Subject: Parcel drone for the island routes

Hello,

We carry post to islands up to 4 km offshore. The boat is slow for single parcels, so we want an electric multirotor drone that flies one carton across, lands, leaves it and takes off again with nobody near it. We would take 20 aircraft a year.

The carton is our standard one, 570 x 125 x 330 mm, and weighs up to 3 kg packed. It must stay held if the power fails, and at three times its weight in rough air. Staff must be able to load it without any chance of the rotors starting.

With a full parcel it should hover for 0.28 hours (17 minutes) and still have a fifth of its charge. Our chargers suit 22.2 V packs, and keep up with a hover draw of 1.5 kW. If any one motor stops, the aircraft must still land under control with its parcel.

The fenced pads leave room for 2.2 m across the turning rotors. The shed shelf allows 850 mm of height. One person lifts the aircraft, so please stay under 13 kg with batteries and without a parcel. Expect landings at 1 m/s, fully loaded, on planks and short grass. We fly on dry days only, but in salt air. The pilot must be able to tell front from rear at a distance. Arms will get broken, and we want to change one on site with hand tools.

We can pay about 10,000 euros for each aircraft, and very little for tooling. It will be built by a small-series works with metal, plastics, composites and electronics shops, and the usual trade suppliers for stock and bought units.

Could you send us a proposal?

Regards,
Head of island deliveries

---

**What has to be lifted, and what happens when a motor stops**

I budget 10 kg empty, so 13 kg or 128 N with the parcel. The motor failure decides the layout. Within 2.2 m over the tips, a flat hexacopter could have propellers of about 700 mm. When one stops, though, the opposite one must idle too, and heading control goes with it. A flat ring of eight leaves room for propellers of only about 570 mm and needs eight arms and eight roots, which the price aim argues against. I choose four arms with two counter-rotating rotors on each. If one stops, its partner still lifts that corner.

The price is efficiency, as the lower rotor works in the upper one's wash. I estimate 42 N from a rotor alone and 77 per cent of that in a pair: 2 x 42 x 0.77 = 65 N a pod, 260 N in all, twice the loaded weight. With one rotor out, its corner needs 128 / 4 = 32 N, and the partner has 42 N.

The 1.5 kW limit sets the propeller size. With 28 inch propellers (711 mm) a pod's ideal power is 32^1.5 / sqrt(2 x 1.225 x 0.397) = 183 W, or 0.73 kW for four. At half overall efficiency that is about 1.5 kW. Twenty-inch propellers would need 1.4 times as much.

The motor is a bought flat outrunner of 170 rpm/V that drives the propeller directly. It gives 0.056 N m per ampere, so 1.4 N m at the controller's 25 A limit, where a pod gives its 65 N. Torque goes with thrust, so hover takes 1.4 x 32 / 65 = 0.7 N m, against 0.9 rated.

Two 12 Ah packs hold 24 x 22.2 = 533 Wh. Four fifths of that at 1.5 kW lasts 0.28 h.

**Where a 570 mm carton can hang**

Lying flat, its corners would reach about 50 mm into the lower rotors' discs, seen from above. On its long edge it stays outside them, so it hangs upright between two gripper arms. That takes height, so the packs lie on their sides in a box above the hub. Stood on end, they would bring the top to 859 mm.

Squeezing the carton would need 90 / (2 x 0.3) = 150 N on each side at a friction of 0.3, for the whole flight, on cardboard. Instead a finger reaches 27 mm under each long side, or 23 mm with the carton hard against the far rail. Rails and end stops leave 3.8 mm a side and 3.5 mm an end. The end stops flare outward at the bottom to lead the carton in, and foam pads press it onto the fingers.

Each finger carries 45 N, 32 mm from its pivot. The link acts at 8.4 mm, so it takes 45 x 32 / 8.4 = 171 N. Closed, crank and link stand 5.6 degrees past dead centre against a pin, so the load itself keeps the latch shut. To open it, the servo overcomes 171 x 1.2 mm = 0.2 N m; it is rated for 0.67. A shoulder screw in the servo's spline runs in the far wall of the latch body, so the crank is borne on both sides.

**Arms that are stiff enough and can be changed**

Carbon would be lighter. The price aim decides for metal: stock 7075 tube, sawn and drilled in a jig, and laser-cut plates. The arm is 28.575 x 0.7 mm and rises 8 degrees, which lifts the pods 67 mm and costs 1 per cent of thrust. Full thrust on the root clamps, 50 mm apart, gives 65 x 505 / 50.5 = 650 N at the outer one. A hard landing gives more: about 14 g on a 0.95 kg pod is 130 N, so 1,300 N at the clamp and 130 x 385 / 417 = 120 MPa in the bare tube. A bonded sleeve thickens the root, and a liner backs the wire holes and the inner pod clamp.

The arms' clamp halves are milled from 6061 bar, all 8 mm thick, 32 to an aircraft. At the root their seats are cut at the arm's slope, so the hub plates stay flat. One lock screw from below clocks each arm. With it out, the four pinch screws slack and the leads unplugged, the arm slides out of the closed hub.

The hub is two 7075 plates 45 mm apart, 2.66 mm below, where the legs bear, and 1.52 mm above. The tray below is 7075 too. The battery deck is routed phenolic laminate.

**Legs as the landing spring**

One splayed leg a side leaves the carton's ends free. A 25.4 x 0.9 mm tube in 7075, free over 495 mm and leaning 17 degrees, gives 3EI / (L^3 sin^2 17) = 108 N/mm, if the skids slide apart freely. At 1 m/s and 13 kg each leg sees about 900 N, and its bending stress at the sleeve's edge is 900 x sin 17 x 495 / 409 = 318 MPa, against about 500 at yield. A rubber shoe sits under each tee, and bumpers at the skid ends keep the aircraft from pitching. The bumper is the only piece with a mould: a small press tool for 80 a year.

**Prints and small parts**

Tees, lamp holders, button panel and laser cage are sintered in PA12, and the battery box is printed in ASA; none of them needs a tool. Arm, leg and skid tubes, hub and motor plates, tray and clamps are anodised against salt air, and the machine screws are stainless. The motors stay open for cooling, which dry-day flying allows.

**Leads, plugs and two buttons**

Each pack feeds the power board through an anti-spark plug and a 100 A fuse. Power, signal and lamp leads run inside the arms; power and signal leave through grommets, and the lamp pair runs on to the arm's end. Each kind of thin lead on the board has its own plug series, so no two kinds can be swapped. A separate three-cell pack supplies the servos and the autopilot's second input. Staff load the parcel on that pack alone, with the flight packs unplugged. The load button is on one leg, about 300 mm above the ground and well below the blades, and works only while the rotors are locked out and the 22.2 V supply is dead. The lock-out alone would leave it to staff to unplug the flight packs. The autopilot looks for two signs, at its voltage sense and at its first supply input, so one broken lead can't pass for unplugged packs. After a drop it shuts the latches by itself once the laser shows 1 m of height; below about 220 mm the fingers could close on the carton. So the aircraft comes back with its latches shut, and loading it takes the button. Lamps are green in front and red behind.

**Order of assembly**

Arms are built complete with motors and leads, and legs with skids and brackets. The lower plate takes the power board, legs, saddles and arms; then come the caps and the upper plate. The main fuses are bolted in through its window. The tray comes up from below with radios and cradle. Deck, box and packs follow, then the propellers, and the rear end stop goes on last.

**Check against the brief**

- Carton and 3 kg: met; the cradle is 132.6 x 577 mm inside.
- Held without power: met, by the dead centre.
- Three times its weight: met on paper for a pull straight down with the contents centred; off centre and sideways to be tested. The weakest strip of the gripper arm, between latch and cover, sees 45 x 22 / 32 = 31 MPa. Sideways the arms are soft: I estimate 4 N/mm at a finger, so half of three times the weight moves it 45 / 4 = 11 mm of its 23.
- Unattended release: to be tested; the carton drops 155 mm, and the gripper arms still straddle it for the first 220 mm or so of the take-off.
- Safe loading: met while both flight packs are unplugged, as the rotors then have no supply, and the load button forces that. It can't stop somebody plugging a pack in again with the carton half in; then only the lock-out prevents a start, though the latches won't shut until the pack is off. To rule that out takes a main contactor that pulls in only with both latches shut, and then holds through the drop; it isn't in the model yet. The lock is to be tested, also with either of its two signs missing.
- 22.2 V: met by the flight packs, with 6 x 3.7 V in series. The separate pack has 11.1 V: do your chargers take that too? If not, it needs one of its own.
- 1.5 kW and 0.28 h: missed on paper. Both would hold at 13 kg loaded. With this metal frame, my sum of all the pieces is nearer 11.6 kg empty, before cables, so about 12.1 with them. At 15 kg loaded, hover needs about 1.9 kW and lasts about 14 minutes. That is the price of leaving out carbon. Carbon arms and plates, insulated from the aluminium against salt air, and larger propellers on longer arms, with motors to suit, have to be worked out together; the pads leave 2.2 - 1.92 = 0.28 m for them, but the price will rise.
- 4 km route: to be tested; at 10 m/s it takes 7 minutes out and 7 back. That uses up the 14 minutes above, though the way back is flown without a parcel. Wind and two climbs have to be worked out with the lighter frame.
- One motor out: to be tested; 42 N against 32, or 37 at the higher mass. The partner then works at 1.4 x 37 / 42 = 1.2 N m, over its rated 0.9, so the aircraft must land at once. Halfway across, land is 2,000 / 10 = 200 s away, so the motor must be shown to hold 1.2 N m that long, or give way to a larger, heavier one. Larger propellers would call for that one anyway: at 32 inches the same thrust takes 1.2 x 32 / 28 = 1.4 N m, the controller's limit.
- 2.2 m over the tips: met, 1.92 m.
- 850 mm high: met, 763 mm at an upper blade's outer tip.
- Under 13 kg: to be weighed; I expect about 12.1 with cables, and the contactor and any larger motors must fit in the 0.9 kg left.
- Landing at 1 m/s: not shown. With skids that slide freely, the legs hold when both touch together, also at 15 kg, where each sees about 980 N and 345 MPa. Above a friction of tan 17 = 0.31, though, the skids stay put, and rubber on dry planks grips harder than that. The legs then hardly bend, and the blow on hub and arms grows. Shoes and bumpers need slippery soles, and the landing a sum with friction. The hub is to be tested in a hard landing on one skid. If that leg had to stop all 15 kg, it would see 147 + sqrt(147^2 + 108,000 x 15) = 1,430 N. I estimate that a lower plate of 1.9 mm would take only about 740 N from one leg; at 2.66 mm it takes 740 x (2.66 / 1.9)^2 = 1,450 N, for 0.13 kg more. The leg itself would then be at 318 x 1,430 / 900 = 505 MPa, about its yield, though the aircraft rolls and so spares it a part of that. Neither leg nor plate has a margin, so that part must be worked out before release, and both made stronger if it is too small. Leg, lower plate and tray need a look after such a landing.
- Dry days and salt air: to be tested; the motors have no seals, and rails, latch bodies, latch links and arm liners are bare 6061, which must be anodised too.
- Front from rear: met, by lamp colour; the distance is to be tested.
- Arm change on site: to be tested; the key holes of the inner clamps, and one outer key hole at each rear arm, lie under the battery deck, with 35 mm of height for a short angled key.
- Price: not costed; quotes for 20 aircraft have to be set against your 10,000 euros each. Stock tube, flat plates, prints and a single mould serve it.

One more weak spot: I estimate the arms' first bending mode at 1,300 to 1,630 rpm, under the empty hover speed of about 1,800. The rotors run through it at every take-off, so propellers must be balanced, and a tap test must confirm the gap to hover, which is only a tenth. Larger propellers hover slower, at 32 inches near 1,800 x (28 / 32)^2 = 1,380 rpm, so the new arms must keep this mode clear of that.

The model that follows doesn't have the lighter frame and larger propellers yet. The contactor, the slippery soles, the missing anodising, the proof of the motor and the other open tests hold up its release. So do that frame and those propellers, unless 1.9 kW and 14 minutes would do for you?

design.py (build123d, millimetres) builds the pieces and their assembly, and ends with product, the parts list, where each made piece names the folder of its shop programs. Its other words: bodies: what moves as one, the first standing still; joins: how the copies of a body hold; joints: a tree, each at 0 in the pose drawn; stops: copies that meet at the end of a range; loops: pins that close a linkage; cables: drawn only; order: each copy with the way it comes from, and how far; show: about six seconds of the product at work; carries: the load of its use; yearly: how many are made in a year; spec: the ratings, loads, sizes and flows of such a product; drives: what moves each axis; tools: tool points with their payload; balances: it walks, flies, swims or balances. Part 1 of 4:

FILE: design.py
"""Coaxial X8 parcel drone: four rising arms with two rotors each, and a gripper for one flat carton."""
import math
from functools import cache

from build123d import *


def sin(angle):
    return math.sin(math.radians(angle))


def cos(angle):
    return math.cos(math.radians(angle))


def tan(angle):
    return math.tan(math.radians(angle))


def polar(radius, angle, across=0):
    return radius * cos(angle) - across * sin(angle), radius * sin(angle) + across * cos(angle)


def four(x, y):
    return [(x, y), (-x, y), (-x, -y), (x, -y)]


UP = (Align.CENTER, Align.CENTER, Align.MIN)
DOWN = (Align.CENTER, Align.CENTER, Align.MAX)

# ---- Common
PLATE = 3
HUB_PLATE, THIN_PLATE = 2.66, 1.52
M3_CLEAR, M3_CLOSE, M4_CLEAR, STUD_HOLE = 3.4, 3.1, 4.5, 3
TUBE_WALL, LEG_WALL, SLEEVE_WALL = 0.7, 0.9, 1.4
DOWEL, DOWEL_SEAT = 3, 2.98  # ISO 2338 pins
EDGE_BREAK = 0.3  # chamfer that the programs put on hub plates, tray, gripper arms and rails, which are too large to tumble
TAPE = 0.1  # room for double-sided tape

# ---- Hub
ARM_ANGLES = (45, 135, 225, 315)
HUB_FLAT, HUB_DIAGONAL, HUB_CORNER = 150, 160, 12
LOWER_Z, HUB_GAP = 555, 45
LOWER_TOP = LOWER_Z + HUB_PLATE
UPPER_Z = LOWER_TOP + HUB_GAP
UPPER_TOP = UPPER_Z + THIN_PLATE
DECK_POST, TRAY_POST, CRADLE_POST = 35, 40, 20
DECK_Z = UPPER_TOP + DECK_POST
TRAY_TOP = LOWER_Z - TRAY_POST
TRAY_Z = TRAY_TOP - THIN_PLATE
HUB_POSTS = four(30, 138) + four(138, 62)
NOSE_POST = (132, 0)  # this tray post also carries the power board
TRAY_POSTS = four(102, 72) + [(-NOSE_POST[0], 0), NOSE_POST]
DECK_POSTS = four(88, 30) + [(0, 84), (0, -84)]
CRADLE_X, CRADLE_Y = (40, 90), 56
CABLE_SLOT, CABLE_SLOT_Y = (44, 16), 63
SIGNAL_HOLE, SIGNAL_R = 18, 68
LOWER_VENT, UPPER_VENT, WINDOW_CORNER = 60, 66, 6
# windows as (middle, size)
ROOT_WINDOW = (32, 30)
LOWER_WINDOWS = [((-88, 0), (68, 84)), ((110, 14), (24, 64)), ((66, 0), (32, 44))]
UPPER_WINDOWS = [((-98, 0), (80, 42)), ((-118, 0), (40, 96)), ((0, 117), (42, 42))] + [(at, (24, 14)) for at in four(116, 64)]
TERMINAL_WINDOWS = [((64, 0), (12, 72)), ((73, 0), (30, 46))]  # a straight key reaches the main fuses and the battery lugs
SIDE_WINDOW = [(33, 92), (46, 92), (80, 126), (68, 138), (44, 138), (33, 124)]
GUARD_LIP, GUARD_WALL = 1.5, 1  # edge strip where leads pass the hub plates
DECK_HALF, DECK_WAIST, DECK_HIP, DECK_TAIL = 94, -70, (-88, 118), (-215, 46)
DECK_WINDOWS = [((x, 0), (64, 146)) for x in (-41, 41)]
TRAY_X, TRAY_Y, TRAY_CUT = 140, 126, 64
TRAY_WINDOWS = [((-82, 0), (80, 88)), ((0, 0), (40, 152)), ((114, -52), (28, 20)), ((88, 26), (18, 40))]
TRAY_SIDE_WINDOW = [(46, 72), (90, 72), (90, 92), (70, 114), (46, 114)]

# ---- Arms
DIHEDRAL = 8
ARM_D, SLEEVE_D = 28.575, 31.75
ROOT_R, ROOT_SPAN = 125, 25  # middle of the two root clamps, and each clamp from there
ARM_START, SLEEVE_END, POD_AT, POD_END = -35, 95, 480, 50  # along the arm, from the middle of the root clamps, and the last from the middle of the pod
CLAMP_T, CLAMP_CORNER, CLAMP_EAR, CLAMP_THREAD, CLAMP_DRILLED = 8, 2, 10, 7.5, 8.3
ROOT_CLAMP_W, ROOT_BACK, ROOT_PINCH, ROOT_BOLT, ROOT_SPLIT = 49, 34, 20.5, 14, 0.75
ROOT_LOW = HUB_GAP / 2 - ROOT_SPAN * tan(DIHEDRAL)
ROOT_HIGH = HUB_GAP - ROOT_LOW
ROOT_LOCK_HOLE = 3.5  # for the screw that clocks an arm
ROOT_LOCK_AT = ROOT_SPAN / cos(DIHEDRAL) - SLEEVE_D / 2 * tan(DIHEDRAL)
POD_GAP, POD_W, POD_BACK, POD_PINCH, POD_BOLT, POD_SPLIT = 40, 46, 31, 19, 12, 0.5
POD_CLAMPS, POD_WAIST = (-45, 45), 58
MOTOR_PLATE = 2.28
MOTOR_SEAT = POD_GAP / 2 + MOTOR_PLATE
ARM_PLUG_D = 26.7  # what is bonded into either end of an arm
BUSH_L, BUSH_BORE, BUSH_FLANGE_D, BUSH_FLANGE_T = 8, 23.5, 31, 2
LINER_D, LINER_WALL, LINER_FROM, LINER_TO = 26.9, 1.2, -90, -36  # DN20 pipe size, bonded in under the wire holes and the inner pod clamp
WIRE_HOLE, WIRE_HOLE_AT, GROMMET_BORE, GROMMET_D, GROMMET_LIP = 13, -72, 10, 17, 1

# ---- Motors and rotors
MOTOR_D, MOTOR_H, MOTOR_BASE_D = 87, 27, 72
MOTOR_PCD, MOTOR_THREAD = 36, 7  # 4 x M4
MOTOR_LEAD_ANGLE, MOTOR_LEAD_R, MOTOR_LEAD_Z = 38, 38, 2.7
SLOTS, POLES, STATOR_D, STATOR_BORE, STACK_Z, STACK = 36, 42, 78, 54, 9, 8
SHAFT_D, BEARING_D, BEARING_MID, BEARING_W, BEARING_Z = 15, 24, 18, 5, (2, 16)  # 6802 bearings
PILOT, PILOT_PLAY, PROP_PCD = 10, 0.04, 23  # propeller seat: 10 pilot, 4 x M3 on 23
ADAPTER_D, ADAPTER_T, SPIGOT_L = 32, 6, 4
PROP_HUB_T, CAP_T, CAP_CHAMFER, LEAD_IN = 11, 3, 1, 0.5
STUD, STUD_L, STUD_RELIEF, STUD_RELIEF_D, STUD_CHAMFER, STUD_CLEAR = 6, 12, 2, 4.6, 0.7, 6.2
PILOT_L = PROP_HUB_T - 0.5
SPINNER_D, SPINNER_L, SPINNER_BARREL, SPINNER_TIP, SPINNER_THREAD, SPINNER_DRILLED = 11, 19, 8, 3.5, 10.5, 12.5
TOMMY_D, TOMMY_Z = 2, 11.8  # cross hole for the bar that tightens a spinner
# blade stations: radius, chord, pitch angle, thickness, leading edge ahead of the axis, rise
BLADE = [(6, 29, 0, 10, 13, 0), (22, 28, 3, 9.5, 12, 0), (45, 39, 16, 8, 15, 0.5), (75, 57, 21, 6.5, 21, 1.5), (115, 67, 18, 5.5, 24, 2), (165, 64, 13, 4.7, 23, 2.5),
         (220, 55, 10, 3.9, 19, 3), (275, 44, 8, 3, 14, 4), (320, 33, 6.5, 2.3, 9, 5), (345, 22, 6, 1.6, 3, 5.5), (356, 9, 6, 0.9, -4, 6)]
# upper and lower propeller of each arm: the angle at which it stands, and its sense seen from above (1 anticlockwise)
ROTORS = [((61, -1), (145, 1)), ((0, 1), (65, -1)), ((153, -1), (9, 1)), ((108, 1), (30, -1))]
ESC_L, ESC_H, ESC_T, ESC_Y = 58, 35, 11, 18
ESC_PAD = (50, 16, 4)
TIE_W, TIE_T, TIE_X, ARM_TIE_X = 2.5, 1, 22, -86

# ---- Lamps
LAMP_PLUG_L, LAMP_FACE_T, LAMP_BOSS_H = 12, 2, 2.5
LAMP_BOARD, LAMP_BOARD_Y, BOARD_T = (48, 22), -12, 1.6
LAMP_SCREWS, LAMP_SCREW_HOLE, LAMP_PILOT = [(-19, 6), (19, 6)], 2.4, 1.7
LED_D, LED_H, LED_PITCH, LED_Y = 8, 9, 15, -5
SOCKET_H = 5.7  # keyed JST PH sockets for the lamp leads, on both boards

# ---- Landing gear
SKID_Y, SKID_Z, SPLAY = 298, 14, 17
LEG_D, LEG_SLEEVE_D = 25.4, 28.575
LEG_START, LEG_SLEEVE_START, LEG_END = 11, 495, 558  # along the leg, from the skid
SKID_D, SKID_L = 15.875, 524
ROD_D, ROD_START, ROD_END = 9.525, 240, 497
PLUG_D, PLUG_L, PLUG_BORE, COLLAR_D, COLLAR_L, NOSE_D, NOSE_L = 14.2, 22, 9.7, 17.5, 5, 12, 5
BUMPER_START, BUMPER_L, BUMPER_D, BUMPER_BORE = 455, 57, 28, 8.7
TEE_D, TEE_H, TEE_SLEEVE_D, TEE_SLEEVE_L, TEE_SLIT, TEE_PLAY = 30, 42, 20, 32, 1.2, 0.15
TEE_EAR_X, TEE_EAR_Z, TEE_EAR_R, TEE_EAR_T, TEE_SEAT = 19.5, 33, 4, 5, 10
LEG_BOLTS, TEE_BOSS, TEE_BOSS_D = (22, 541), 17, 9  # along the leg: a cross bolt at either end keeps the skid square
SHOE, SHOE_RIM, SHOE_SUNK = (28, 12, 3), 1.5, 0.8  # rubber under each tee, level with the bumpers
PANEL, PANEL_AT, PANEL_RING_D, PANEL_FACE, BUTTON_X, BUTTON_HOLE = (72, 20), 300, 29.5, 16, 26, 7.4  # on the left leg, well below the rotors
BRACKET_W, BRACKET_IN, BRACKET_FLANGE, BRACKET_BACK, BRACKET_FRONT = 35, 96, 8, 18, 27
BRACKET_EAR_W, BRACKET_EAR_FROM, BRACKET_SLIT, BRACKET_RELIEF, BRACKET_SEAT = 18, 15, 1.6, 22, LEG_SLEEVE_D + 0.1
BRACKET_SCREW_X, BRACKET_TOP_Y, BRACKET_FOOT_Y = 10, 104, 112
PINCH_OUT, PINCH_AT = 21, (526, 548)

# ---- Cradle and gripper
CARTON, CARTON_Z, CARTON_WALL, CARTON_EDGE, CARTON_TAPE, CARTON_TAPE_Z, CARTON_SEAM = (570, 125, 330), 155, 3, 4, 50, 150, 10
RAIL_L, RAIL_H, RAIL_W, RAIL_T, RAIL_Y = 490, 38.1, 19.05, 1.2, 67.5
RAIL_TOP = TRAY_Z - CRADLE_POST
STOP_T, STOP_BEND, STOP_X, STOP_FROM, STOP_W, STOP_SCREW_X, STOP_CORNER = 1.21, 2, 288.5, 222, 124, 232, 3
STOP_FLARE, STOP_FLARE_H, STOP_WINDOW = 35, 12, ((245, 0), (26, 88))  # the lower edge leads the carton in
PARCEL_PAD, PARCEL_PAD_X = (70, 14, 10), 160
GRIP_TOP, GRIP_SHOULDER, GRIP_NECK, GRIP_WAIST, GRIP_HIP, GRIP_TIP = 478, 443, 400, 200, 158, 113
GRIP_SHOULDER_HALF, GRIP_HALF, GRIP_WAIST_HALF, GRIP_TIP_HALF = 74, 43, 41, 28
GRIP_STUDS = [(x, 467) for x in (-62, -36, 36, 62)]  # flush inside the rail
GRIP_FACE = RAIL_Y + THIN_PLATE
GRIP_WINDOW = (30, 244, 420)  # width, from, to: under the cover
FORK_W, FORK_TOP = 8.8, 160
COVER_W, COVER_H, COVER_WALL, COVER_CORNER, COVER_FROM, COVER_TO, LEAD_X = 44.45, 11.112, 0.7, 1, 224, 440, 13.6
YOKE_T, YOKE_BEAM, YOKE_CHORD, YOKE_NECK, YOKE_TANG, YOKE_PLAY = 3.42, 19, 5, 15, 42, 0.15
YOKE_SLOT, YOKE_SLOT_PITCH = 38, 44
YOKE_X = COVER_W / 2 - COVER_WALL - YOKE_PLAY - YOKE_T / 2
# the latch is drawn with x outward from the arm's face, y up from the floor, z along its pins
LATCH_DEPTH, LATCH_FROM, LATCH_TO, LATCH_WALL, LATCH_IN = 33, 116, 214, 7, (-4.2, 12.5)
LATCH_BRIDGE, LATCH_BRIDGE_FROM, LATCH_HEAD, LATCH_ROOF, LATCH_CORNER = 2, 165, 207, 6.5, 2
LATCH_SCREW_Y, LATCH_SCREW_OUT = (122, 209.5), 4.1  # heights, and how far outside the channel
LATCH_SCREWS = [(y, z) for y in LATCH_SCREW_Y for z in (LATCH_IN[0] - LATCH_SCREW_OUT, LATCH_IN[1] + LATCH_SCREW_OUT)]
LATCH_THREAD, LATCH_DRILLED, LATCH_ACCESS = 8, 9, 8
FOOT_T, FOOT_OUT, FOOT_WAIST, FOOT_TO, FOOT_LUG = 3.8, 11, 8, 151, 4.5  # the foot with its two lugs, below the servo
FOOT_SCREWS = [(y, LATCH_IN[0] - LATCH_WALL - FOOT_OUT + FOOT_LUG) for y in (LATCH_FROM + FOOT_LUG, FOOT_TO - FOOT_LUG)]
STEADY_L, STEADY_THREAD = 16, 7  # a shoulder screw in the servo's spline runs in the far wall, so the crank is borne on both sides
PIVOT, PIVOT_D, PIVOT_SEAT = (9, 141), 5, 4.98
FINGER_T, FINGER_REACH, FINGER_PAD, FINGER_HUB, FINGER_TAIL, FINGER_SWING = 7.94, 43, 22, 6, 14, 95
SERVO_AT, CRANK, HORN_T = (14, 188), 12, 4.6
LINK_W, LINK_T, LINK_PIN, LINK_PLAY, STOP_ALONG = 7.4, 4.76, 4, 0.03, 12
SERVO_L, SERVO_W, SERVO_UP, SERVO_DOWN, SERVO_AXIS = 40.4, 20, 10, 26.7, 10.1  # standard servo case
SERVO_EARS, SERVO_EAR_T, SERVO_HOLES, SERVO_COLLAR, SPLINE_D, SPLINE_H = 54.5, 2.5, (49.5, 10), 1.6, 5.9, 3.8
SPLINE_TOP = SERVO_UP + SERVO_COLLAR + SPLINE_H
SERVO_MID = SERVO_AXIS - SERVO_L / 2
SERVO_Z = LATCH_IN[0] - LATCH_WALL - SERVO_EAR_T
SERVO_WINDOW, SERVO_WINDOW_R = (SERVO_W + 1, SERVO_L + 1), 1.75
SERVO_SCREWS = [(SERVO_AT[0] + x, SERVO_AT[1] + SERVO_MID + y) for x, y in four(SERVO_HOLES[1] / 2, SERVO_HOLES[0] / 2)]
CRANK_PIN = Vector(SERVO_AT[0], SERVO_AT[1] - CRANK)
TAIL_PIN = Vector(*PIVOT) + Vector(*polar(FINGER_TAIL, -FINGER_SWING / 2))
LINK_L, LINK_WAY = (TAIL_PIN - CRANK_PIN).length, (TAIL_PIN - CRANK_PIN).normalized()
STOP_PIN = CRANK_PIN + LINK_WAY * STOP_ALONG + Vector(LINK_WAY.Y, -LINK_WAY.X) * (LINK_W + DOWEL) / 2
LATCH_OPEN = 140

# ---- Batteries and top box
BOX, BOX_WALL, BOX_FLOOR, BOX_RETURN = (200, 180, 85), 1.35, 1.6, 7  # walls of three beads
LID_T, LID_OVER, LID_RIM, LID_PLAY = 1.6, 4, 5, 1
BOX_Z = DECK_Z + PLATE
BOX_TOP = BOX_Z + BOX[2] + LID_T
PACK, PACK_Y, PACK_GUIDE, PACK_PLAY = (191, 57, 72), 50, 12, 0.7  # 6S 12 Ah on its side
PACK_PAD, LID_PAD = (140, 50, 3), (140, 50, 10)
STRAP_W, STRAP_T, CORD_D = 20, 1.5, 3
CORDS = [(-68, 15), (54, 0)]  # place along the box, lean
AUX_PACK, AUX_AT, AUX_PAD, AUX_STRAP_X = (125, 36, 30), (0, -125), (120, 20, 5), -12
XT90, XT90_AT, XT90_SCREW, XT90_PIN = (11, 22), [(118, -24), (118, 24)], 16.5, 5.5

# ---- Avionics
POWER_FLAT, POWER_DIAGONAL, POWER_T, POWER_SPACER = 52, 52, 2, 4
POWER_NOSE, POWER_TONGUE = (90, 39), (148, 11)  # how far each reaches, and half its width
POWER_SCREWS, POWER_SCREW_HOLE = four(14, 44) + [(82, -32), (82, 32)], 3.2
POWER_TOP = LOWER_TOP + POWER_SPACER + POWER_T
XT30, XT30_PITCH, XT30_HOLE = (10.2, 5.2, 20), 5, 2  # a mated XT30 pair on the board for each speed controller
ARM_PLUG_R, ARM_PLUG_ACROSS, LAMP_PLUG_R = 36, 6.5, 19
TERMINAL, TERMINAL_HOLE, TERMINAL_THREAD = (10, 10, 8), 5.5, 7.6  # M5 screw terminals, soldered in
MIDI, MIDI_BODY, MIDI_PITCH, M5_CLOSE = (41, 12, 1), (16, 12, 8), 30, 5.3  # MIDI fuse, ISO 8820-5 SF 30
LUG_W, LUG_T, LUG_L, LUG_BARREL, LUG_D = 10, 1, 20, 10, 7
PLUS_TERMINAL = (64, 0)
FUSE_TERMINALS = [(PLUS_TERMINAL[0], s * MIDI_PITCH) for s in (-1, 1)]
MINUS_TERMINALS = [(81, s * 17) for s in (-1, 1)]
AUX_FUSE, AUX_FUSE_AT = (24, 12, 10), (46, -100)
FEED_FUSE, FEED_PLUG, SENSE_PLUG = (141.5, 0), (104, 0), (0, 31)  # the blade fuse stands at the hub's open front
SENSE_SOCKET_H = 7  # JST XH, 2.5 pitch: it takes no lamp lead, and its lead fits no lamp socket
MONITOR, MONITOR_AT, AUX_MONITOR_AT = (14, 36, 7), [(139, -22), (139, 22)], (-50, -100)
DAMPERS, DAMPER_HOLE, DAMPER_H = four(44, 16), 7, 8
PILOT_PLATE, AUTOPILOT = (104, 48), (70, 44, 15)
AUTOPILOT_Z = UPPER_TOP + DAMPER_H + PLATE + TAPE
MODEM, MODEM_AT = (53, 33, 11), (-55, -88)
RECEIVER, RECEIVER_AT = (40, 26, 11), (55, -88)
CELLULAR, CELLULAR_AT = (30, 60, 18), (118, 38)
REGULATOR, REGULATOR_AT = (45, 22, 12), [(50, 22), (50, -30)]
XT60, XT60_PIN, XT60_AT = (34, 16, 8), 3.6, [(84, -100), (118, -34)]
BACKUP, BACKUP_AT = (30, 18, 8), (105, -28)
GNSS_D, GNSS_H, GNSS_X = 50, 11, -10  # on the lid, with free sky all round
COMPASS, COMPASS_X, TAIL_HOLE, TAIL_HOLE_X = (20, 20, 7), -198, 14, -118  # at the tail, 300 from the battery leads

# ---- Aerials and laser sensor
AERIAL_X, AERIAL_PLATE, AERIAL_FROM, AERIAL_SCREWS, AERIAL_Y, SMA_HOLE = 62, (30, 56), -108, (-8, 8), -152, 6.5
AERIAL_SCREW_Y, AERIAL_DROP, WHIP_L = -117, 24, 85
WHIP_SET = [(67, 85), (-40, 0)]  # lean from the plumb line, and swing about it
LASER_X, LASER_Z, LASER_D, LASER_RECESS, LASER_POST, LASER_POST_R = 335, 497, 24, 2, 30, 17
LASER_FOOT, LASER_CAP, LASER_SCREW_GRIP = (52, 10), (42, 9), 4
TANG, TANG_X, TANG_PLAY = (20, 6), 297, 0.4
LASER_BRACKET_FROM, LASER_BRACKET_TO, LASER_BRACKET_W, LASER_BRACKET_BASE, LASER_BRACKET_H = 260, 304, 28, 5, 19
LASER_BRACKET_SCREWS = [(268, -8), (268, 8)]

ROOT_BOLTS = [polar(ROOT_R + r, a, t) for a in ARM_ANGLES for r in (-ROOT_SPAN, ROOT_SPAN) for t in (-ROOT_BOLT, ROOT_BOLT)]
CABLE_SLOTS = [(0, -CABLE_SLOT_Y), (0, CABLE_SLOT_Y)]
ROOT_LOCKS = [polar(ROOT_R + ROOT_SPAN, a) for a in ARM_ANGLES]
ARM_PLUGS = [(a, s * ARM_PLUG_ACROSS) for a in ARM_ANGLES for s in (-1, 1)]
KEY_HOLES = [polar(ROOT_R + r, a, t) for a in ARM_ANGLES for r in (-ROOT_SPAN, ROOT_SPAN) for t in (-ROOT_PINCH, ROOT_PINCH)]
CRADLE_POSTS = [at for x in CRADLE_X for at in four(x, CRADLE_Y)]
AERIAL_BOLTS = [(s * AERIAL_X + x, AERIAL_SCREW_Y) for s in (-1, 1) for x in AERIAL_SCREWS]
XT90_BOLTS = [(x, y + s * XT90_SCREW) for x, y in XT90_AT for s in (-1, 1)]
PROP_SCREWS = [polar(PROP_PCD / 2, a) for a in (45, 135, 225, 315)]
MOTOR_SCREWS = [polar(MOTOR_PCD / 2, a) for a in (45, 135, 225, 315)]
LASER_POSTS = [polar(LASER_POST_R, a) for a in (60, 180, 300)]


def leg_point(out, along):
    """(y, z) of a point that lies so far along the +Y leg and so far outboard of its axis."""
    return SKID_Y - along * sin(SPLAY) + out * cos(SPLAY), SKID_Z + along * cos(SPLAY) + out * sin(SPLAY)


def leg_y(out, z):
    return SKID_Y - (z - SKID_Z) * tan(SPLAY) + out / cos(SPLAY)


# ======================================================================== Hub

def octagon(flat, diagonal, corner):
    with BuildSketch() as outline:
        Rectangle(2 * flat, 2 * flat)
        Rectangle(2 * diagonal, 2 * diagonal, rotation=45, mode=Mode.INTERSECT)
        fillet(outline.vertices(), corner)
    return outline.sketch


def windows(rounded, cornered=(), corner=WINDOW_CORNER / 2):
    """Openings that lighten a plate: rectangles as (middle, size), and polygons. Those that overlap become one."""
    with BuildSketch() as openings:
        for at, size in rounded:
            with Locations(at):
                Rectangle(*size)
        for corners in cornered:
            Polygon(*corners, align=None)
        fillet(openings.vertices(), corner)
    return openings.sketch


def fore_and_aft(corners):
    return [corners, [(-x, y) for x, y in corners[::-1]]]


def hub_outline(open_roots):
    with BuildSketch() as outline:
        add(octagon(HUB_FLAT, HUB_DIAGONAL, HUB_CORNER))
        with Locations(CABLE_SLOTS):
            SlotOverall(*CABLE_SLOT, mode=Mode.SUBTRACT)
        with Locations([Rot(0, 0, a) * Pos(ROOT_R, 0) for a in open_roots]):
            RectangleRounded(*ROOT_WINDOW, WINDOW_CORNER, mode=Mode.SUBTRACT)
        with Locations(ROOT_BOLTS + HUB_POSTS):
            Circle(M3_CLEAR / 2, mode=Mode.SUBTRACT)
    return outline.sketch


@cache
def make_lower_plate():
    with BuildPart() as plate:
        extrude(hub_outline(ARM_ANGLES), HUB_PLATE)
        with BuildSketch():
            Circle(LOWER_VENT / 2)  # air for the power board
            add(windows(LOWER_WINDOWS))  # both sides stay closed, where the legs bear
        extrude(amount=HUB_PLATE, mode=Mode.SUBTRACT)
        with Locations(TRAY_POSTS + POWER_SCREWS + ROOT_LOCKS):
            Hole(M3_CLEAR / 2)
        with Locations(four(BRACKET_SCREW_X, BRACKET_TOP_Y)):
            Hole(M4_CLEAR / 2)
    return plate.part


@cache
def make_upper_plate():
    with BuildPart() as plate:
        extrude(hub_outline(ARM_ANGLES[:3]), THIN_PLATE)  # the right side stays closed under the avionics pack and its fuse
        with BuildSketch():
            Circle(UPPER_VENT / 2)
            add(windows(UPPER_WINDOWS + TERMINAL_WINDOWS, fore_and_aft(SIDE_WINDOW)))
            with PolarLocations(SIGNAL_R, 4, 45):
                Circle(SIGNAL_HOLE / 2)
            with Locations(XT90_AT):
                RectangleRounded(XT90[0] + 1, XT90[1] + 1, 2)
            with Locations([(AUX_STRAP_X, AUX_AT[1] + s * (AUX_PACK[1] + STRAP_T) / 2) for s in (-1, 1)]):
                SlotOverall(STRAP_W + 5, 4)
        extrude(amount=THIN_PLATE, mode=Mode.SUBTRACT)
        with Locations(DECK_POSTS + XT90_BOLTS):
            Hole(M3_CLEAR / 2)
        with Locations(KEY_HOLES):
            Hole(M3_CLEAR / 2)  # a key reaches the arms' pinch screws through these
        with Locations(DAMPERS):
            Hole(DAMPER_HOLE / 2)
    return plate.part


def edge_guard(length, width, sheet):
    """Soft U strip round an opening in a hub plate, whose underside lies on z = 0."""
    with BuildPart() as guard:
        for grown, start, height, mode in ((GUARD_LIP, -GUARD_WALL, GUARD_WALL, Mode.ADD), (0, 0, sheet, Mode.ADD), (GUARD_LIP, sheet, GUARD_WALL, Mode.ADD),
                                           (-GUARD_WALL, -GUARD_WALL, sheet + 2 * GUARD_WALL, Mode.SUBTRACT)):
            with BuildSketch(Plane.XY.offset(start)):
                if length > width:
                    SlotOverall(length + 2 * grown, width + 2 * grown)
                else:
                    Circle(width / 2 + grown)
            extrude(amount=height, mode=mode)
    return guard.part


@cache
def make_slot_guard(sheet):
    return edge_guard(*CABLE_SLOT, sheet)


@cache
def make_signal_grommet():
    return edge_guard(SIGNAL_HOLE, SIGNAL_HOLE, THIN_PLATE)


@cache
def make_deck():
    half = [(BOX[0] / 2, DECK_HALF), (DECK_WAIST, DECK_HALF), DECK_HIP, DECK_TAIL]
    with BuildPart() as deck:
        with BuildSketch() as outline:
            Polygon(*half, *[(x, -y) for x, y in half[::-1]], align=None)
            fillet(outline.vertices(), 8)
            add(windows(DECK_WINDOWS + TERMINAL_WINDOWS[1:], corner=WINDOW_CORNER), mode=Mode.SUBTRACT)
            with Locations([(-BOX[0] / 2 - LID_OVER - 2, s * PACK_Y) for s in (-1, 1)]):
                SlotOverall(STRAP_W + 5, 4, rotation=90, mode=Mode.SUBTRACT)
            with Locations((TAIL_HOLE_X, 0)):
                Circle(TAIL_HOLE / 2, mode=Mode.SUBTRACT)  # way for the leads of receiver and compass
        extrude(amount=PLATE)
        with Locations(DECK_POSTS):
            Hole(M3_CLEAR / 2)
    return deck.part


@cache
def make_tray():
    with BuildPart() as tray:
        with BuildSketch() as outline:
            Rectangle(2 * TRAY_X, 2 * TRAY_Y)
            chamfer(outline.vertices(), TRAY_CUT)
            fillet(outline.vertices(), 8)
            add(windows(TRAY_WINDOWS, fore_and_aft(TRAY_SIDE_WINDOW)), mode=Mode.SUBTRACT)
        extrude(amount=THIN_PLATE)
        with Locations(TRAY_POSTS + CRADLE_POSTS + AERIAL_BOLTS):
            Hole(M3_CLEAR / 2)
        with Locations(four(BRACKET_SCREW_X, BRACKET_FOOT_Y)):
            Hole(M4_CLEAR / 2)
    return tray.part


@cache
def make_autopilot_plate():
    with BuildPart() as plate:
        with BuildSketch():
            RectangleRounded(*PILOT_PLATE, 6)
            RectangleRounded(40, 20, 6, mode=Mode.SUBTRACT)
        extrude(amount=PLATE)
        with Locations(DAMPERS):
            Hole(DAMPER_HOLE / 2)
    return plate.part


# ======================================================================== Arms

def clamp_half(width, back, pinch, bolt, seat_z, seat_d, split, slope, saddle, pinned):
    """Half of a tube clamp on its back, which is tapped M3 for the plate. The seat runs along x and rises by slope. A saddle's ears are tapped M3, a cap's drilled clear.
    pinned: "dowel" reams a seat for a pin under the tube, "screw" taps M3 there."""
    height = seat_z - split
    with BuildPart() as half:
        with BuildSketch():
            RectangleRounded(CLAMP_T, width, CLAMP_CORNER)
        extrude(amount=height)
        with Locations([(0, s * (back + width) / 2) for s in (-1, 1)]):
            Box(CLAMP_T, width, height - CLAMP_EAR, align=UP, mode=Mode.SUBTRACT)
        with Locations(Location((0, 0, seat_z), (0, 90 - slope, 0))):
            Cylinder(seat_d / 2, 3 * CLAMP_T, mode=Mode.SUBTRACT)
        with Locations((0, -pinch), (0, pinch)):
            Hole(1.5 if saddle else M3_CLEAR / 2)
        with Locations((0, -bolt), (0, bolt)):
            Cylinder(1.5, CLAMP_THREAD, align=UP, mode=Mode.SUBTRACT)
            Cylinder(1.25, CLAMP_DRILLED, align=UP, mode=Mode.SUBTRACT)
        if pinned:
            Hole(DOWEL_SEAT / 2 if pinned == "dowel" else 1.5)
    return half.part


ROOT_CLAMP = dict(width=ROOT_CLAMP_W, back=ROOT_BACK, pinch=ROOT_PINCH, bolt=ROOT_BOLT, seat_d=SLEEVE_D, split=ROOT_SPLIT, slope=DIHEDRAL)
POD_CLAMP = dict(width=POD_W, back=POD_BACK, pinch=POD_PINCH, bolt=POD_BOLT, seat_z=POD_GAP / 2, seat_d=ARM_D, split=POD_SPLIT, slope=0)
INNER_SADDLE, INNER_CAP = dict(ROOT_CLAMP, seat_z=ROOT_LOW, saddle=True, pinned=False), dict(ROOT_CLAMP, seat_z=ROOT_HIGH, saddle=False, pinned=False)
OUTER_SADDLE, OUTER_CAP = dict(ROOT_CLAMP, seat_z=ROOT_HIGH, saddle=True, pinned="screw"), dict(ROOT_CLAMP, seat_z=ROOT_LOW, saddle=False, pinned=False)
POD_SADDLE, POD_CAP = dict(POD_CLAMP, saddle=True, pinned="dowel"), dict(POD_CLAMP, saddle=False, pinned=False)


@cache
def make_inner_saddle():
    return clamp_half(**INNER_SADDLE)


@cache
def make_inner_cap():
    return clamp_half(**INNER_CAP)


@cache
def make_outer_saddle():
    return clamp_half(**OUTER_SADDLE)


@cache
def make_outer_cap():
    return clamp_half(**OUTER_CAP)


@cache
def make_pod_saddle():
    return clamp_half(**POD_SADDLE)


@cache
def make_pod_cap():
    return clamp_half(**POD_CAP)


def tube(d, wall, start, end, holes=()):
    """A length of tube along x; holes: (x, diameter, the way that they face)."""
    with BuildPart() as piece:
        with BuildSketch(Plane.YZ.offset(start)):
            Circle(d / 2)
            Circle(d / 2 - wall, mode=Mode.SUBTRACT)
        extrude(amount=end - start)
        for x, size, way in holes:
            with BuildSketch(Plane((x, 0, 0), z_dir=way)):
                Circle(size / 2)
            extrude(amount=d, mode=Mode.SUBTRACT)
    return piece.part


SLEEVE_HOLES = [(ROOT_LOCK_AT, ROOT_LOCK_HOLE, (0, 0, -1))]
LINER_HOLES = [(POD_AT + POD_CLAMPS[0], DOWEL + 0.1, (0, 0, -1))] + [(POD_AT + WIRE_HOLE_AT, WIRE_HOLE, (0, s, 0)) for s in (-1, 1)]
ARM_HOLES = SLEEVE_HOLES + LINER_HOLES
LEG_SLEEVE_HOLES = [(LEG_BOLTS[1], M3_CLOSE, (0, 0, s)) for s in (-1, 1)]
LEG_HOLES = LEG_SLEEVE_HOLES + [(LEG_BOLTS[0], M3_CLOSE, (0, s, 0)) for s in (-1, 1)]
SKID_HOLES = [(0, M3_CLEAR, (0, s, 0)) for s in (-1, 1)]


@cache
def make_arm_tube():
    return tube(ARM_D, TUBE_WALL, ARM_START, POD_AT + POD_END, ARM_HOLES)


@cache
def make_arm_sleeve():
    return tube(SLEEVE_D, SLEEVE_WALL, ARM_START, SLEEVE_END, SLEEVE_HOLES)


@cache
def make_arm_liner():
    return tube(LINER_D, LINER_WALL, POD_AT + LINER_FROM, POD_AT + LINER_TO, LINER_HOLES)


@cache
def make_arm_bush():  # keeps the leads off the tube's inner edge
    with BuildPart() as bush:
        Cylinder(ARM_PLUG_D / 2, BUSH_L, align=UP)
        chamfer(bush.edges().sort_by(Axis.Z)[-1], LEAD_IN)
        Cylinder(BUSH_FLANGE_D / 2, BUSH_FLANGE_T, align=DOWN)
        Hole(BUSH_BORE / 2)
        fillet(bush.edges().group_by(Axis.Z)[0].sort_by(SortBy.RADIUS)[0], 1.5)
    return bush.part


@cache
def make_motor_plate():
    with BuildPart() as plate:
        with BuildSketch() as outline:
            RectangleRounded(2 * POD_END, POD_W + 2, 4)
            Circle(POD_WAIST / 2)
            fillet([v for v in outline.vertices() if abs(v.X) < POD_WAIST / 2 - 1], 10)
            Circle(10, mode=Mode.SUBTRACT)  # clears the shaft's end
            with Locations((-29, 0), (29, 0)):
                SlotOverall(26, 12, rotation=90, mode=Mode.SUBTRACT)  # air for the windings
        extrude(amount=MOTOR_PLATE)
        with Locations([(x, s * POD_BOLT) for x in POD_CLAMPS for s in (-1, 1)]):
            Hole(M3_CLEAR / 2)
        with Locations(MOTOR_SCREWS):
            Hole(M4_CLEAR / 2)
    return plate.part


@cache
def make_grommet():
    """As it sits in the walls of arm and liner, facing +z."""
    wall = (ARM_D - LINER_D) / 2 + LINER_WALL
    with BuildPart() as grommet:
        with BuildSketch(Plane.YZ):
            Circle(ARM_D / 2 + GROMMET_LIP)
            Circle(ARM_D / 2 - wall - GROMMET_LIP, mode=Mode.SUBTRACT)
        extrude(amount=GROMMET_D, both=True)
        Cylinder(GROMMET_D / 2, ARM_D, align=UP, mode=Mode.INTERSECT)
        add(tube(ARM_D, wall, -GROMMET_D, GROMMET_D, [(0, WIRE_HOLE, (0, 0, 1))]), mode=Mode.SUBTRACT)
        Hole(GROMMET_BORE / 2)
    return grommet.part


def pad(size):
    """Cut from soft sheet."""
    with BuildPart() as foam:
        with BuildSketch():
            RectangleRounded(size[0], size[1], 3)
        extrude(amount=size[2])
    return foam.part


@cache
def make_controller_pad():
    return pad(ESC_PAD)


@cache
def make_speed_controller():
    with BuildPart() as esc:
        Box(ESC_L, ESC_T, ESC_H)
        fillet(esc.edges().filter_by(Axis.X), 2.5)
        with BuildSketch(Plane.YZ):
            RectangleRounded(ESC_T - 3, ESC_H - 3, 1)
        extrude(amount=ESC_L / 2, both=True, mode=Mode.SUBTRACT)  # the sleeve's open ends
        Box(ESC_L - 2, ESC_T - 2, ESC_H - 4)
        Box(ESC_L - 2, ESC_T - 4, ESC_H - 2)
    return esc.part


def band(width, height, thick, broad, corner):
    """A closed band about z, that lies round a block of that width and height."""
    with BuildPart() as loop:
        with BuildSketch():
            RectangleRounded(width + 2 * thick, height + 2 * thick, corner + thick)
            RectangleRounded(width, height, corner, mode=Mode.SUBTRACT)
        extrude(amount=broad / 2, both=True)
    return loop.part


@cache
def make_cable_tie():
    with BuildPart() as tie:
        add(band(2 * (ESC_Y + ESC_T), ESC_H, TIE_T, TIE_W, 2.5))
        with Locations((ESC_Y + ESC_T + 1.8, -ESC_H / 2 + 6)):
            Box(3.6, 5, 4.7)
    return tie.part


@cache
def make_arm_tie():
    """Round the arm, along z, with its head at +x."""
    with BuildPart() as tie:
        Cylinder(ARM_D / 2 + TIE_T, TIE_W)
        with Locations((ARM_D / 2 + 2.3, 0)):
            Box(3.6, 5, 4.7)
        Hole(ARM_D / 2)
    return tie.part


@cache
def make_lamp_holder():
    with BuildPart() as holder:
        with BuildSketch() as face:
            Circle(ARM_D / 2 + 1)
            with Locations((0, LAMP_BOARD_Y)):
                RectangleRounded(*LAMP_BOARD, 3)
        extrude(amount=LAMP_FACE_T)
        Cylinder(ARM_PLUG_D / 2, LAMP_PLUG_L, align=DOWN)
        chamfer(holder.edges().group_by(Axis.Z)[0], 0.6)
        Cylinder(ARM_PLUG_D / 2 - 1.6, LAMP_PLUG_L, align=DOWN, mode=Mode.SUBTRACT)
        with Locations((0, LAMP_BOARD_Y + LAMP_SCREWS[0][1])):
            Box(11, 8, 3 * LAMP_FACE_T, mode=Mode.SUBTRACT)  # window for the plug
        with Locations([(x, LAMP_BOARD_Y + y, LAMP_FACE_T) for x, y in LAMP_SCREWS]):
            Cylinder(3, LAMP_BOSS_H, align=UP)
            Hole(LAMP_PILOT / 2)
    return holder.part


@cache
def make_lamp_board():
    with BuildPart() as board:
        with BuildSketch():
            RectangleRounded(*LAMP_BOARD, 3)
        extrude(amount=BOARD_T)
        with Locations(LAMP_SCREWS):
            Hole(LAMP_SCREW_HOLE / 2)
    return board.part


@cache
def make_led():
    with BuildPart() as led:
        Cylinder(LED_D / 2, LED_H, align=UP)
        fillet(led.edges().sort_by(Axis.Z)[-1], LED_D / 2 - 0.2)
        Cylinder(LED_D / 2 + 0.6, 1.5, align=UP)
    return led.part


# ======================================================================== Motor, a bought unit

def ring(outer, bore, start, height):
    with BuildPart() as piece:
        with BuildSketch(Plane.XY.offset(start)):
            Circle(outer / 2)
            Circle(bore / 2, mode=Mode.SUBTRACT)
        extrude(amount=height)
    return piece.part


@cache
def make_motor_base():
    top = BEARING_Z[1] + BEARING_W
    with BuildPart() as base:
        with BuildSketch():
            Circle(MOTOR_BASE_D / 2)
            with PolarLocations(28, 4):
                SlotOverall(24, 8, rotation=90, mode=Mode.SUBTRACT)  # cooling windows
        extrude(amount=3.5)
        Cylinder(MOTOR_PCD / 2 + 4, MOTOR_THREAD, align=UP)
        Cylinder(BEARING_D / 2 + 2.5, top, align=UP)
        with Locations(Rot(0, 0, MOTOR_LEAD_ANGLE) * Pos(MOTOR_LEAD_R - 3, 0)):
            Box(6, 12, 5.4, align=UP)  # where the three leads leave
        add(ring(STATOR_BORE, STATOR_BORE - 4, STACK_Z, STACK))
        with BuildSketch(Plane.XY.offset(STACK_Z + 2)):
            with PolarLocations(19.5, 6):
                Rectangle(13, 3)
        extrude(amount=4)
        Hole(BEARING_D / 2 - 1)
        Cylinder(BEARING_D / 2, BEARING_Z[0] + BEARING_W, align=UP, mode=Mode.SUBTRACT)
        with Locations((0, 0, BEARING_Z[1])):
            Cylinder(BEARING_D / 2, BEARING_W, align=UP, mode=Mode.SUBTRACT)
        with Locations(MOTOR_SCREWS):
            Cylinder(2, MOTOR_THREAD, align=UP, mode=Mode.SUBTRACT)
    return base.part


@cache
def make_motor_stator():
    with BuildPart() as stator:
        with BuildSketch(Plane.XY.offset(STACK_Z)):
            Circle(STATOR_BORE / 2 + 2.5)
            with PolarLocations(STATOR_D / 2 - 5.5, SLOTS):
                Rectangle(9.6, 2.4)
            with PolarLocations(STATOR_D / 2 - 0.7, SLOTS):
                Rectangle(1.2, 5.2)
            Circle(STATOR_BORE / 2, mode=Mode.SUBTRACT)
        extrude(amount=STACK)
    return stator.part


@cache
def make_motor_winding():
    inner, length = STATOR_BORE / 2 + 3, 7.5
    with BuildPart() as coil:
        with BuildSketch(Plane.YZ.offset(inner)):
            with Locations((0, STACK_Z + STACK / 2)):
                Rectangle(4.9, STACK + 5)
                Rectangle(2.4, STACK, mode=Mode.SUBTRACT)
        extrude(amount=length)
    with BuildPart() as winding:
        with PolarLocations(0, SLOTS):
            add(coil.part)
        add(ring(2 * inner + 2, 2 * inner - 2, STACK_Z - 2, 1.5))  # the links between the coils
    return winding.part


@cache
def make_motor_magnet_ring():
    with BuildPart() as rotor:
        add(ring(MOTOR_D, MOTOR_D - 4, 6, 15))
        with BuildSketch(Plane.XY.offset(STACK_Z - 0.5)):
            with PolarLocations(STATOR_D / 2 + 1.7, POLES):
                Rectangle(2.6, 4.6)  # magnets
        extrude(amount=STACK + 1)
    return rotor.part


@cache
def make_motor_bell():
    r, top, shaft = MOTOR_D / 2, BEARING_Z[1] + BEARING_W, SHAFT_D / 2
    with BuildPart() as bell:
        with BuildSketch(Plane.XZ):
            Polygon((PILOT / 2, 0.3), (shaft, 0.3), (shaft, 1), (shaft - 0.35, 1), (shaft - 0.35, BEARING_Z[0]), (shaft, BEARING_Z[0]), (shaft, top), (8.7, top), (8.7, top + 0.5),
                    (16, top + 0.5), (18, 23.5), (r - 4, top + 0.5), (r - 4, top), (r, top), (r, 22.5), (r - 2, 24), (ADAPTER_D / 2, 26), (ADAPTER_D / 2, MOTOR_H), (PILOT / 2, MOTOR_H), align=None)
        revolve(axis=Axis.Z)
        with BuildSketch(Plane.XY.offset(top)) as windows:
            with PolarLocations(0, 6):
                Polygon((20, -6), (35, -14), (38, 0), (35, 14), (20, 6), align=None)
            fillet(windows.vertices(), 2.5)
        extrude(amount=MOTOR_H, mode=Mode.SUBTRACT)
        with Locations([(x, y, top) for x, y in PROP_SCREWS]):
            Cylinder(1.5, MOTOR_H, align=UP, mode=Mode.SUBTRACT)
    return bell.part


@cache
def make_bearing_outer():
    return ring(BEARING_D, BEARING_MID, 0, BEARING_W)


@cache
def make_bearing_inner():
    return ring(BEARING_MID - 0.1, SHAFT_D, 0, BEARING_W)


@cache
def make_motor_circlip():
    with BuildPart() as clip:
        add(ring(17.6, SHAFT_D - 0.7, 1, 1))
        with Locations((8, 0)):
            Box(4, 2, 6, mode=Mode.SUBTRACT)
    return clip.part


# ======================================================================== Rotors

def propeller(sense):
    """28 x 9.2 inch, two blades; sense 1 turns anticlockwise from above."""
    with BuildPart() as blade:
        for radius, chord, pitch, thick, lead, rise in BLADE:
            camber = 0.04 * chord * min(1, radius / 100) * (radius > 30)
            outline = []
            for side, stations in ((1, (1, 0.8, 0.55, 0.3, 0.12, 0.03)), (0, (0,)), (-1, (0.03, 0.12, 0.3, 0.55, 0.8, 1))):
                for f in stations:
                    y, z = lead - f * chord, 4 * camber * f * (1 - f) + side * (thick * 1.25 * math.sqrt(f) * (1 - f) + 0.2 * f)
                    outline.append((sense * (y * cos(pitch) - z * sin(pitch)), PROP_HUB_T / 2 + rise + y * sin(pitch) + z * cos(pitch)))
            with BuildSketch(Plane.YZ.offset(radius)):
                with BuildLine():
                    add(Edge.make_spline([Vector(*p) for p in outline], parameters=list(range(len(outline)))))
                    Line(outline[-1], outline[0])
                make_face()
        loft()
    with BuildPart() as prop:
        Cylinder(ADAPTER_D / 2 + 1, PROP_HUB_T, align=UP)
        with PolarLocations(0, 2):
            add(blade.part)
        Hole(PILOT / 2)
        with Locations(PROP_SCREWS):
            Hole(1.6)
    return prop.part


@cache
def make_propeller_ccw():
    return propeller(1)


@cache
def make_propeller_cw():
    return propeller(-1)


@cache
def make_prop_adapter():
    pilot, stud, shoulder = (PILOT - PILOT_PLAY) / 2, STUD / 2, ADAPTER_T + PILOT_L
    with BuildPart() as adapter:
        with BuildSketch(Plane.XZ):
            Polygon((0, -SPIGOT_L), (pilot - LEAD_IN, -SPIGOT_L), (pilot, LEAD_IN - SPIGOT_L), (pilot, 0), (ADAPTER_D / 2, 0), (ADAPTER_D / 2, ADAPTER_T), (pilot, ADAPTER_T),
                    (pilot, shoulder - LEAD_IN), (pilot - LEAD_IN, shoulder), (STUD_RELIEF_D / 2, shoulder), (STUD_RELIEF_D / 2, shoulder + STUD_RELIEF), (stud, shoulder + STUD_RELIEF),
                    (stud, shoulder + STUD_L - STUD_CHAMFER), (stud - STUD_CHAMFER, shoulder + STUD_L), (0, shoulder + STUD_L), align=None)
        revolve(axis=Axis.Z)
        with Locations(PROP_SCREWS):
            Hole(M3_CLEAR / 2)
    return adapter.part


@cache
def make_prop_cap():
    with BuildPart() as cap:
        Cylinder(ADAPTER_D / 2, CAP_T, align=UP)
        chamfer(cap.edges().sort_by(Axis.Z)[-1], CAP_CHAMFER)
        Hole(STUD_CLEAR / 2)
        with Locations(PROP_SCREWS):
            Hole(M3_CLEAR / 2)
    return cap.part


@cache
def make_spinner():
    with BuildPart() as spinner:
        with BuildSketch(Plane.XZ):
            with BuildLine():
                Polyline((SPINNER_TIP / 2, SPINNER_L), (0, SPINNER_L), (0, 0), (SPINNER_D / 2, 0), (SPINNER_D / 2, SPINNER_BARREL))
                TangentArc((SPINNER_D / 2, SPINNER_BARREL), (SPINNER_TIP / 2, SPINNER_L), tangent=(0, 1))
            make_face()
        revolve(axis=Axis.Z)
        Cylinder(STUD / 2, SPINNER_THREAD, align=UP, mode=Mode.SUBTRACT)
        Cylinder(2.5, SPINNER_DRILLED, align=UP, mode=Mode.SUBTRACT)
        with Locations((0, 0, TOMMY_Z)):
            Cylinder(TOMMY_D / 2, SPINNER_D, rotation=(90, 0, 0), mode=Mode.SUBTRACT)
    return spinner.part


# ======================================================================== Landing gear

def bracket_side():
    """The leg bracket's side view: x outward from its inboard face, y up from the tray."""
    def at(out, z):
        return leg_y(out, z) - BRACKET_IN, z - TRAY_TOP

    low, high = TRAY_TOP + BRACKET_FLANGE, LOWER_Z - BRACKET_FLANGE
    with BuildSketch() as side:
        Polygon((0, 0), at(BRACKET_FRONT, TRAY_TOP), at(BRACKET_FRONT, LOWER_Z), (0, TRAY_POST), (0, high - TRAY_TOP), at(-BRACKET_BACK, high), at(-BRACKET_BACK, low), (0, BRACKET_FLANGE), align=None)
        fillet([v for v in side.vertices() if v.X > 1 and 1 < v.Y < TRAY_POST - 1], 7)
        fillet([v for v in side.vertices() if v.X > at(0, TRAY_TOP)[0]], 3)
    return side.sketch

@cache
def make_leg_bracket():
    """Drawn for the +Y leg, with y = 0 at its inboard face and z = 0 on the tray."""
    leg = Plane((0, SKID_Y - BRACKET_IN, SKID_Z - TRAY_TOP), (1, 0, 0), (0, -sin(SPLAY), cos(SPLAY)))
    with BuildPart() as bracket:
        with BuildSketch(Plane.YZ):
            add(bracket_side())
        extrude(amount=BRACKET_W / 2, both=True)
        with BuildSketch(leg.offset(LEG_SLEEVE_START)):
            with Locations([(s * (BRACKET_EAR_W / 2 + 10), BRACKET_EAR_FROM + 10) for s in (-1, 1)]):
                Rectangle(20, 20)  # leaves the two ears
            with Locations((0, BRACKET_FRONT / 2 + 1)):
                Rectangle(BRACKET_SLIT, BRACKET_FRONT)
            Circle(BRACKET_RELIEF / 2)
        extrude(amount=100, mode=Mode.SUBTRACT)
        with BuildSketch(leg.offset(LEG_END)):
            Circle(BRACKET_SEAT / 2)
        extrude(amount=-60, mode=Mode.SUBTRACT)
        for along in PINCH_AT:
            with BuildSketch(Plane.YZ):
                with Locations(Vector(*leg_point(PINCH_OUT, along)) - Vector(BRACKET_IN, TRAY_TOP)):
                    Circle(M4_CLEAR / 2)
            extrude(amount=BRACKET_W, both=True, mode=Mode.SUBTRACT)
        with BuildSketch(Plane.YZ):
            with Locations(Vector(*leg_point(0, LEG_BOLTS[1])) - Vector(BRACKET_IN, TRAY_TOP)):
                Circle(M3_CLOSE / 2)
        extrude(amount=BRACKET_W, both=True, mode=Mode.SUBTRACT)
        for y, z in ((BRACKET_FOOT_Y, 0), (BRACKET_TOP_Y, TRAY_POST - BRACKET_FLANGE - 3)):
            with Locations([(s * BRACKET_SCREW_X, y - BRACKET_IN, z) for s in (-1, 1)]):
                Cylinder(2, BRACKET_FLANGE + 3, align=UP, mode=Mode.SUBTRACT)  # M4
    return bracket.part


@cache
def make_leg_tube():
    return tube(LEG_D, LEG_WALL, LEG_START, LEG_END, LEG_HOLES)


@cache
def make_leg_sleeve():
    return tube(LEG_SLEEVE_D, SLEEVE_WALL, LEG_SLEEVE_START, LEG_END, LEG_SLEEVE_HOLES)


@cache
def make_tee():
    """The skid runs along x and the leg along z."""
    low, floor = 1 - TEE_SLEEVE_D / 2, Plane.XY.rotated((SPLAY, 0, 0)).offset(-SKID_Z)
    with BuildPart() as tee:
        with BuildSketch(Plane.XZ):
            Polygon((0, low), (5, low), (11.5, -5), (TEE_D / 2, LEG_START), (TEE_D / 2, TEE_H - 1), (TEE_D / 2 - 1, TEE_H), (0, TEE_H), align=None)
        revolve(axis=Axis.Z)
        Cylinder(TEE_SLEEVE_D / 2, TEE_SLEEVE_L, rotation=(0, 90, 0))
        with BuildSketch(Plane.XZ):
            with Locations((0, TEE_EAR_Z)):
                SlotCenterToCenter(2 * TEE_EAR_X, 2 * TEE_EAR_R)
        extrude(amount=TEE_EAR_T, both=True)
        with Locations((0, 0, LEG_BOLTS[0])):
            Cylinder(TEE_BOSS_D / 2, 2 * TEE_BOSS, rotation=(90, 0, 0))
        with BuildSketch(floor.offset(SHOE[2] - SHOE_SUNK)):
            RectangleRounded(SHOE[0] + 2 * SHOE_RIM + 0.4, SHOE[1] + 2 * SHOE_RIM + 0.4, 4)
        extrude(amount=SKID_Z / 2)
        with BuildSketch(floor):
            RectangleRounded(SHOE[0] + 0.4, SHOE[1] + 0.4, 3)  # seat of the shoe
        extrude(amount=SHOE[2], mode=Mode.SUBTRACT)
        Cylinder((SKID_D + 2 * TEE_PLAY) / 2, 2 * TEE_SLEEVE_L, rotation=(0, 90, 0), mode=Mode.SUBTRACT)
        with Locations((0, 0, LEG_START)):
            Cylinder((LEG_D + TEE_PLAY) / 2, TEE_H, align=UP, mode=Mode.SUBTRACT)
        with Locations((0, 0, TEE_H)):
            Cone(LEG_D / 2, LEG_D / 2 + 0.6, 0.6, align=DOWN, mode=Mode.SUBTRACT)  # lead-in
        with Locations((0, 0, LEG_START + 5)):
            Box(3 * TEE_EAR_X, TEE_SLIT, TEE_H, align=UP, mode=Mode.SUBTRACT)
        with BuildSketch(Plane.XZ):
            with Locations((0, 0), (TEE_EAR_X, TEE_EAR_Z), (-TEE_EAR_X, TEE_EAR_Z)):
                Circle(M3_CLEAR / 2)
            with Locations((0, LEG_BOLTS[0])):
                Circle(M3_CLOSE / 2)
        extrude(amount=TEE_D, both=True, mode=Mode.SUBTRACT)
        for side in (-1, 1):
            with BuildSketch(Plane.XZ.offset(side * TEE_SEAT)):
                Circle(4.6)  # seats for the bolt's head and its nut
            extrude(amount=side * TEE_D, mode=Mode.SUBTRACT)
    return tee.part


@cache
def make_shoe():
    return pad(SHOE)


@cache
def make_button_panel():
    """Its ring is bonded round the leg, which runs along z; the buttons face -y."""
    width, height = PANEL
    with BuildPart() as panel:
        with BuildSketch(Plane.XZ.offset(PANEL_FACE)):
            RectangleRounded(width, height, 5)
            with Locations((-BUTTON_X, 0), (BUTTON_X, 0)):
                Circle(BUTTON_HOLE / 2, mode=Mode.SUBTRACT)
        extrude(amount=-PLATE)
        Cylinder(PANEL_RING_D / 2, height)
        with Locations((0, 1 - PANEL_FACE, 0)):
            Box(PANEL_RING_D - 10, PANEL_FACE / 2, height, align=(Align.CENTER, Align.MIN, Align.CENTER))
        Hole(LEG_D / 2 + TEE_PLAY)
    return panel.part


@cache
def make_skid_tube():
    return tube(SKID_D, TUBE_WALL, -SKID_L / 2, SKID_L / 2, SKID_HOLES)


@cache
def make_skid_plug():
    with BuildPart() as plug:
        with BuildSketch(Plane.XZ):
            Polygon((PLUG_BORE / 2, -PLUG_L), (PLUG_D / 2 - LEAD_IN, -PLUG_L), (PLUG_D / 2, LEAD_IN - PLUG_L), (PLUG_D / 2, 0), (COLLAR_D / 2, 0), (COLLAR_D / 2, COLLAR_L),
                    (NOSE_D / 2, COLLAR_L + NOSE_L), (PLUG_BORE / 2, COLLAR_L + NOSE_L), align=None)
        revolve(axis=Axis.Z)
    return plug.part


@cache
def make_skid_extension():
    return tube(ROD_D, TUBE_WALL, ROD_START, ROD_END)


@cache
def make_bumper():
    r, depth = BUMPER_D / 2, ROD_END - BUMPER_START
    with BuildPart() as bumper:
        with BuildSketch(Plane.XZ):
            with BuildLine():
                Polyline((0, BUMPER_L), (0, depth), (BUMPER_BORE / 2, depth), (BUMPER_BORE / 2, 0), (7, 0), (9.5, 9), (8.5, 10), (8.8, 11.5), (11, 12.5), (12.5, 21), (11.3, 22), (11.5, 23.5),
                         (13.3, 24.5), (r, 33), (r - 1.3, 34), (r - 1.3, 35.5), (r, 36.5), (r, BUMPER_L - r))
                RadiusArc((r, BUMPER_L - r), (0, BUMPER_L), -r)
            make_face()
        revolve(axis=Axis.Z)
    return bumper.part


# ======================================================================== Cradle and gripper

RAIL_HOLES = [(s * x, M3_CLEAR) for s in (-1, 1) for x in CRADLE_X] + [(s * STOP_SCREW_X, STUD_HOLE) for s in (-1, 1)]


@cache
def make_rail():
    """The corner of the angle lies on x; its deep leg points to +z and its short leg to +y."""
    with BuildPart() as rail:
        with BuildSketch(Plane.YZ):
            Polygon((0, 0), (RAIL_W, 0), (RAIL_W, RAIL_T), (RAIL_T, RAIL_T), (RAIL_T, RAIL_H), (0, RAIL_H), align=None)
        extrude(amount=RAIL_L / 2, both=True)
        for x, d in RAIL_HOLES:
            with Locations((x, RAIL_Y - CRADLE_Y)):
                Hole(d / 2)
        with BuildSketch(Plane.XZ):
            with Locations([(x, RAIL_TOP - z) for x, z in GRIP_STUDS]):
                Circle(STUD_HOLE / 2)
        extrude(amount=-RAIL_T, mode=Mode.SUBTRACT)
    return rail.part


STOP_HOLES = [(STOP_SCREW_X, s * CRADLE_Y) for s in (-1, 1)]


@cache
def make_end_stop():
    """Lies on the rails at z = 0, at the +X end."""
    knee = Vector(STOP_X, STOP_FLARE_H - RAIL_H)
    outer_knee = knee + Vector(STOP_T, STOP_T * tan(STOP_FLARE / 2))
    lip = knee + Vector(STOP_FLARE_H * tan(STOP_FLARE), -STOP_FLARE_H)
    with BuildPart() as stop:
        with BuildSketch(Plane.XZ) as side:
            Polygon((STOP_FROM, 0), (STOP_X, 0), knee, lip, lip + Vector(*polar(STOP_T, STOP_FLARE)), outer_knee, (STOP_X + STOP_T, STOP_T), (STOP_FROM, STOP_T), align=None)
            for corner, radius in (((STOP_X, 0), STOP_BEND), ((STOP_X + STOP_T, STOP_T), STOP_BEND + STOP_T), (knee, STOP_BEND + STOP_T), (outer_knee, STOP_BEND)):
                fillet(side.vertices().sort_by_distance(Vector(corner))[0], radius)
        extrude(amount=STOP_W / 2, both=True)
        short = [e for e in stop.edges().filter_by(GeomType.LINE) if abs(e.length - STOP_T) < 0.01]
        fillet([e for e in short if e.center().X < STOP_FROM + 1 or e.center().Z < 1 - RAIL_H], STOP_CORNER)
        with BuildSketch():
            add(windows([STOP_WINDOW]))
        extrude(amount=STOP_T, mode=Mode.SUBTRACT)
        with Locations(STOP_HOLES):
            Hole(M3_CLEAR / 2)
        with Locations(LASER_BRACKET_SCREWS):
            Hole(STUD_HOLE / 2)
    return stop.part


@cache
def make_parcel_pad():
    return pad(PARCEL_PAD)
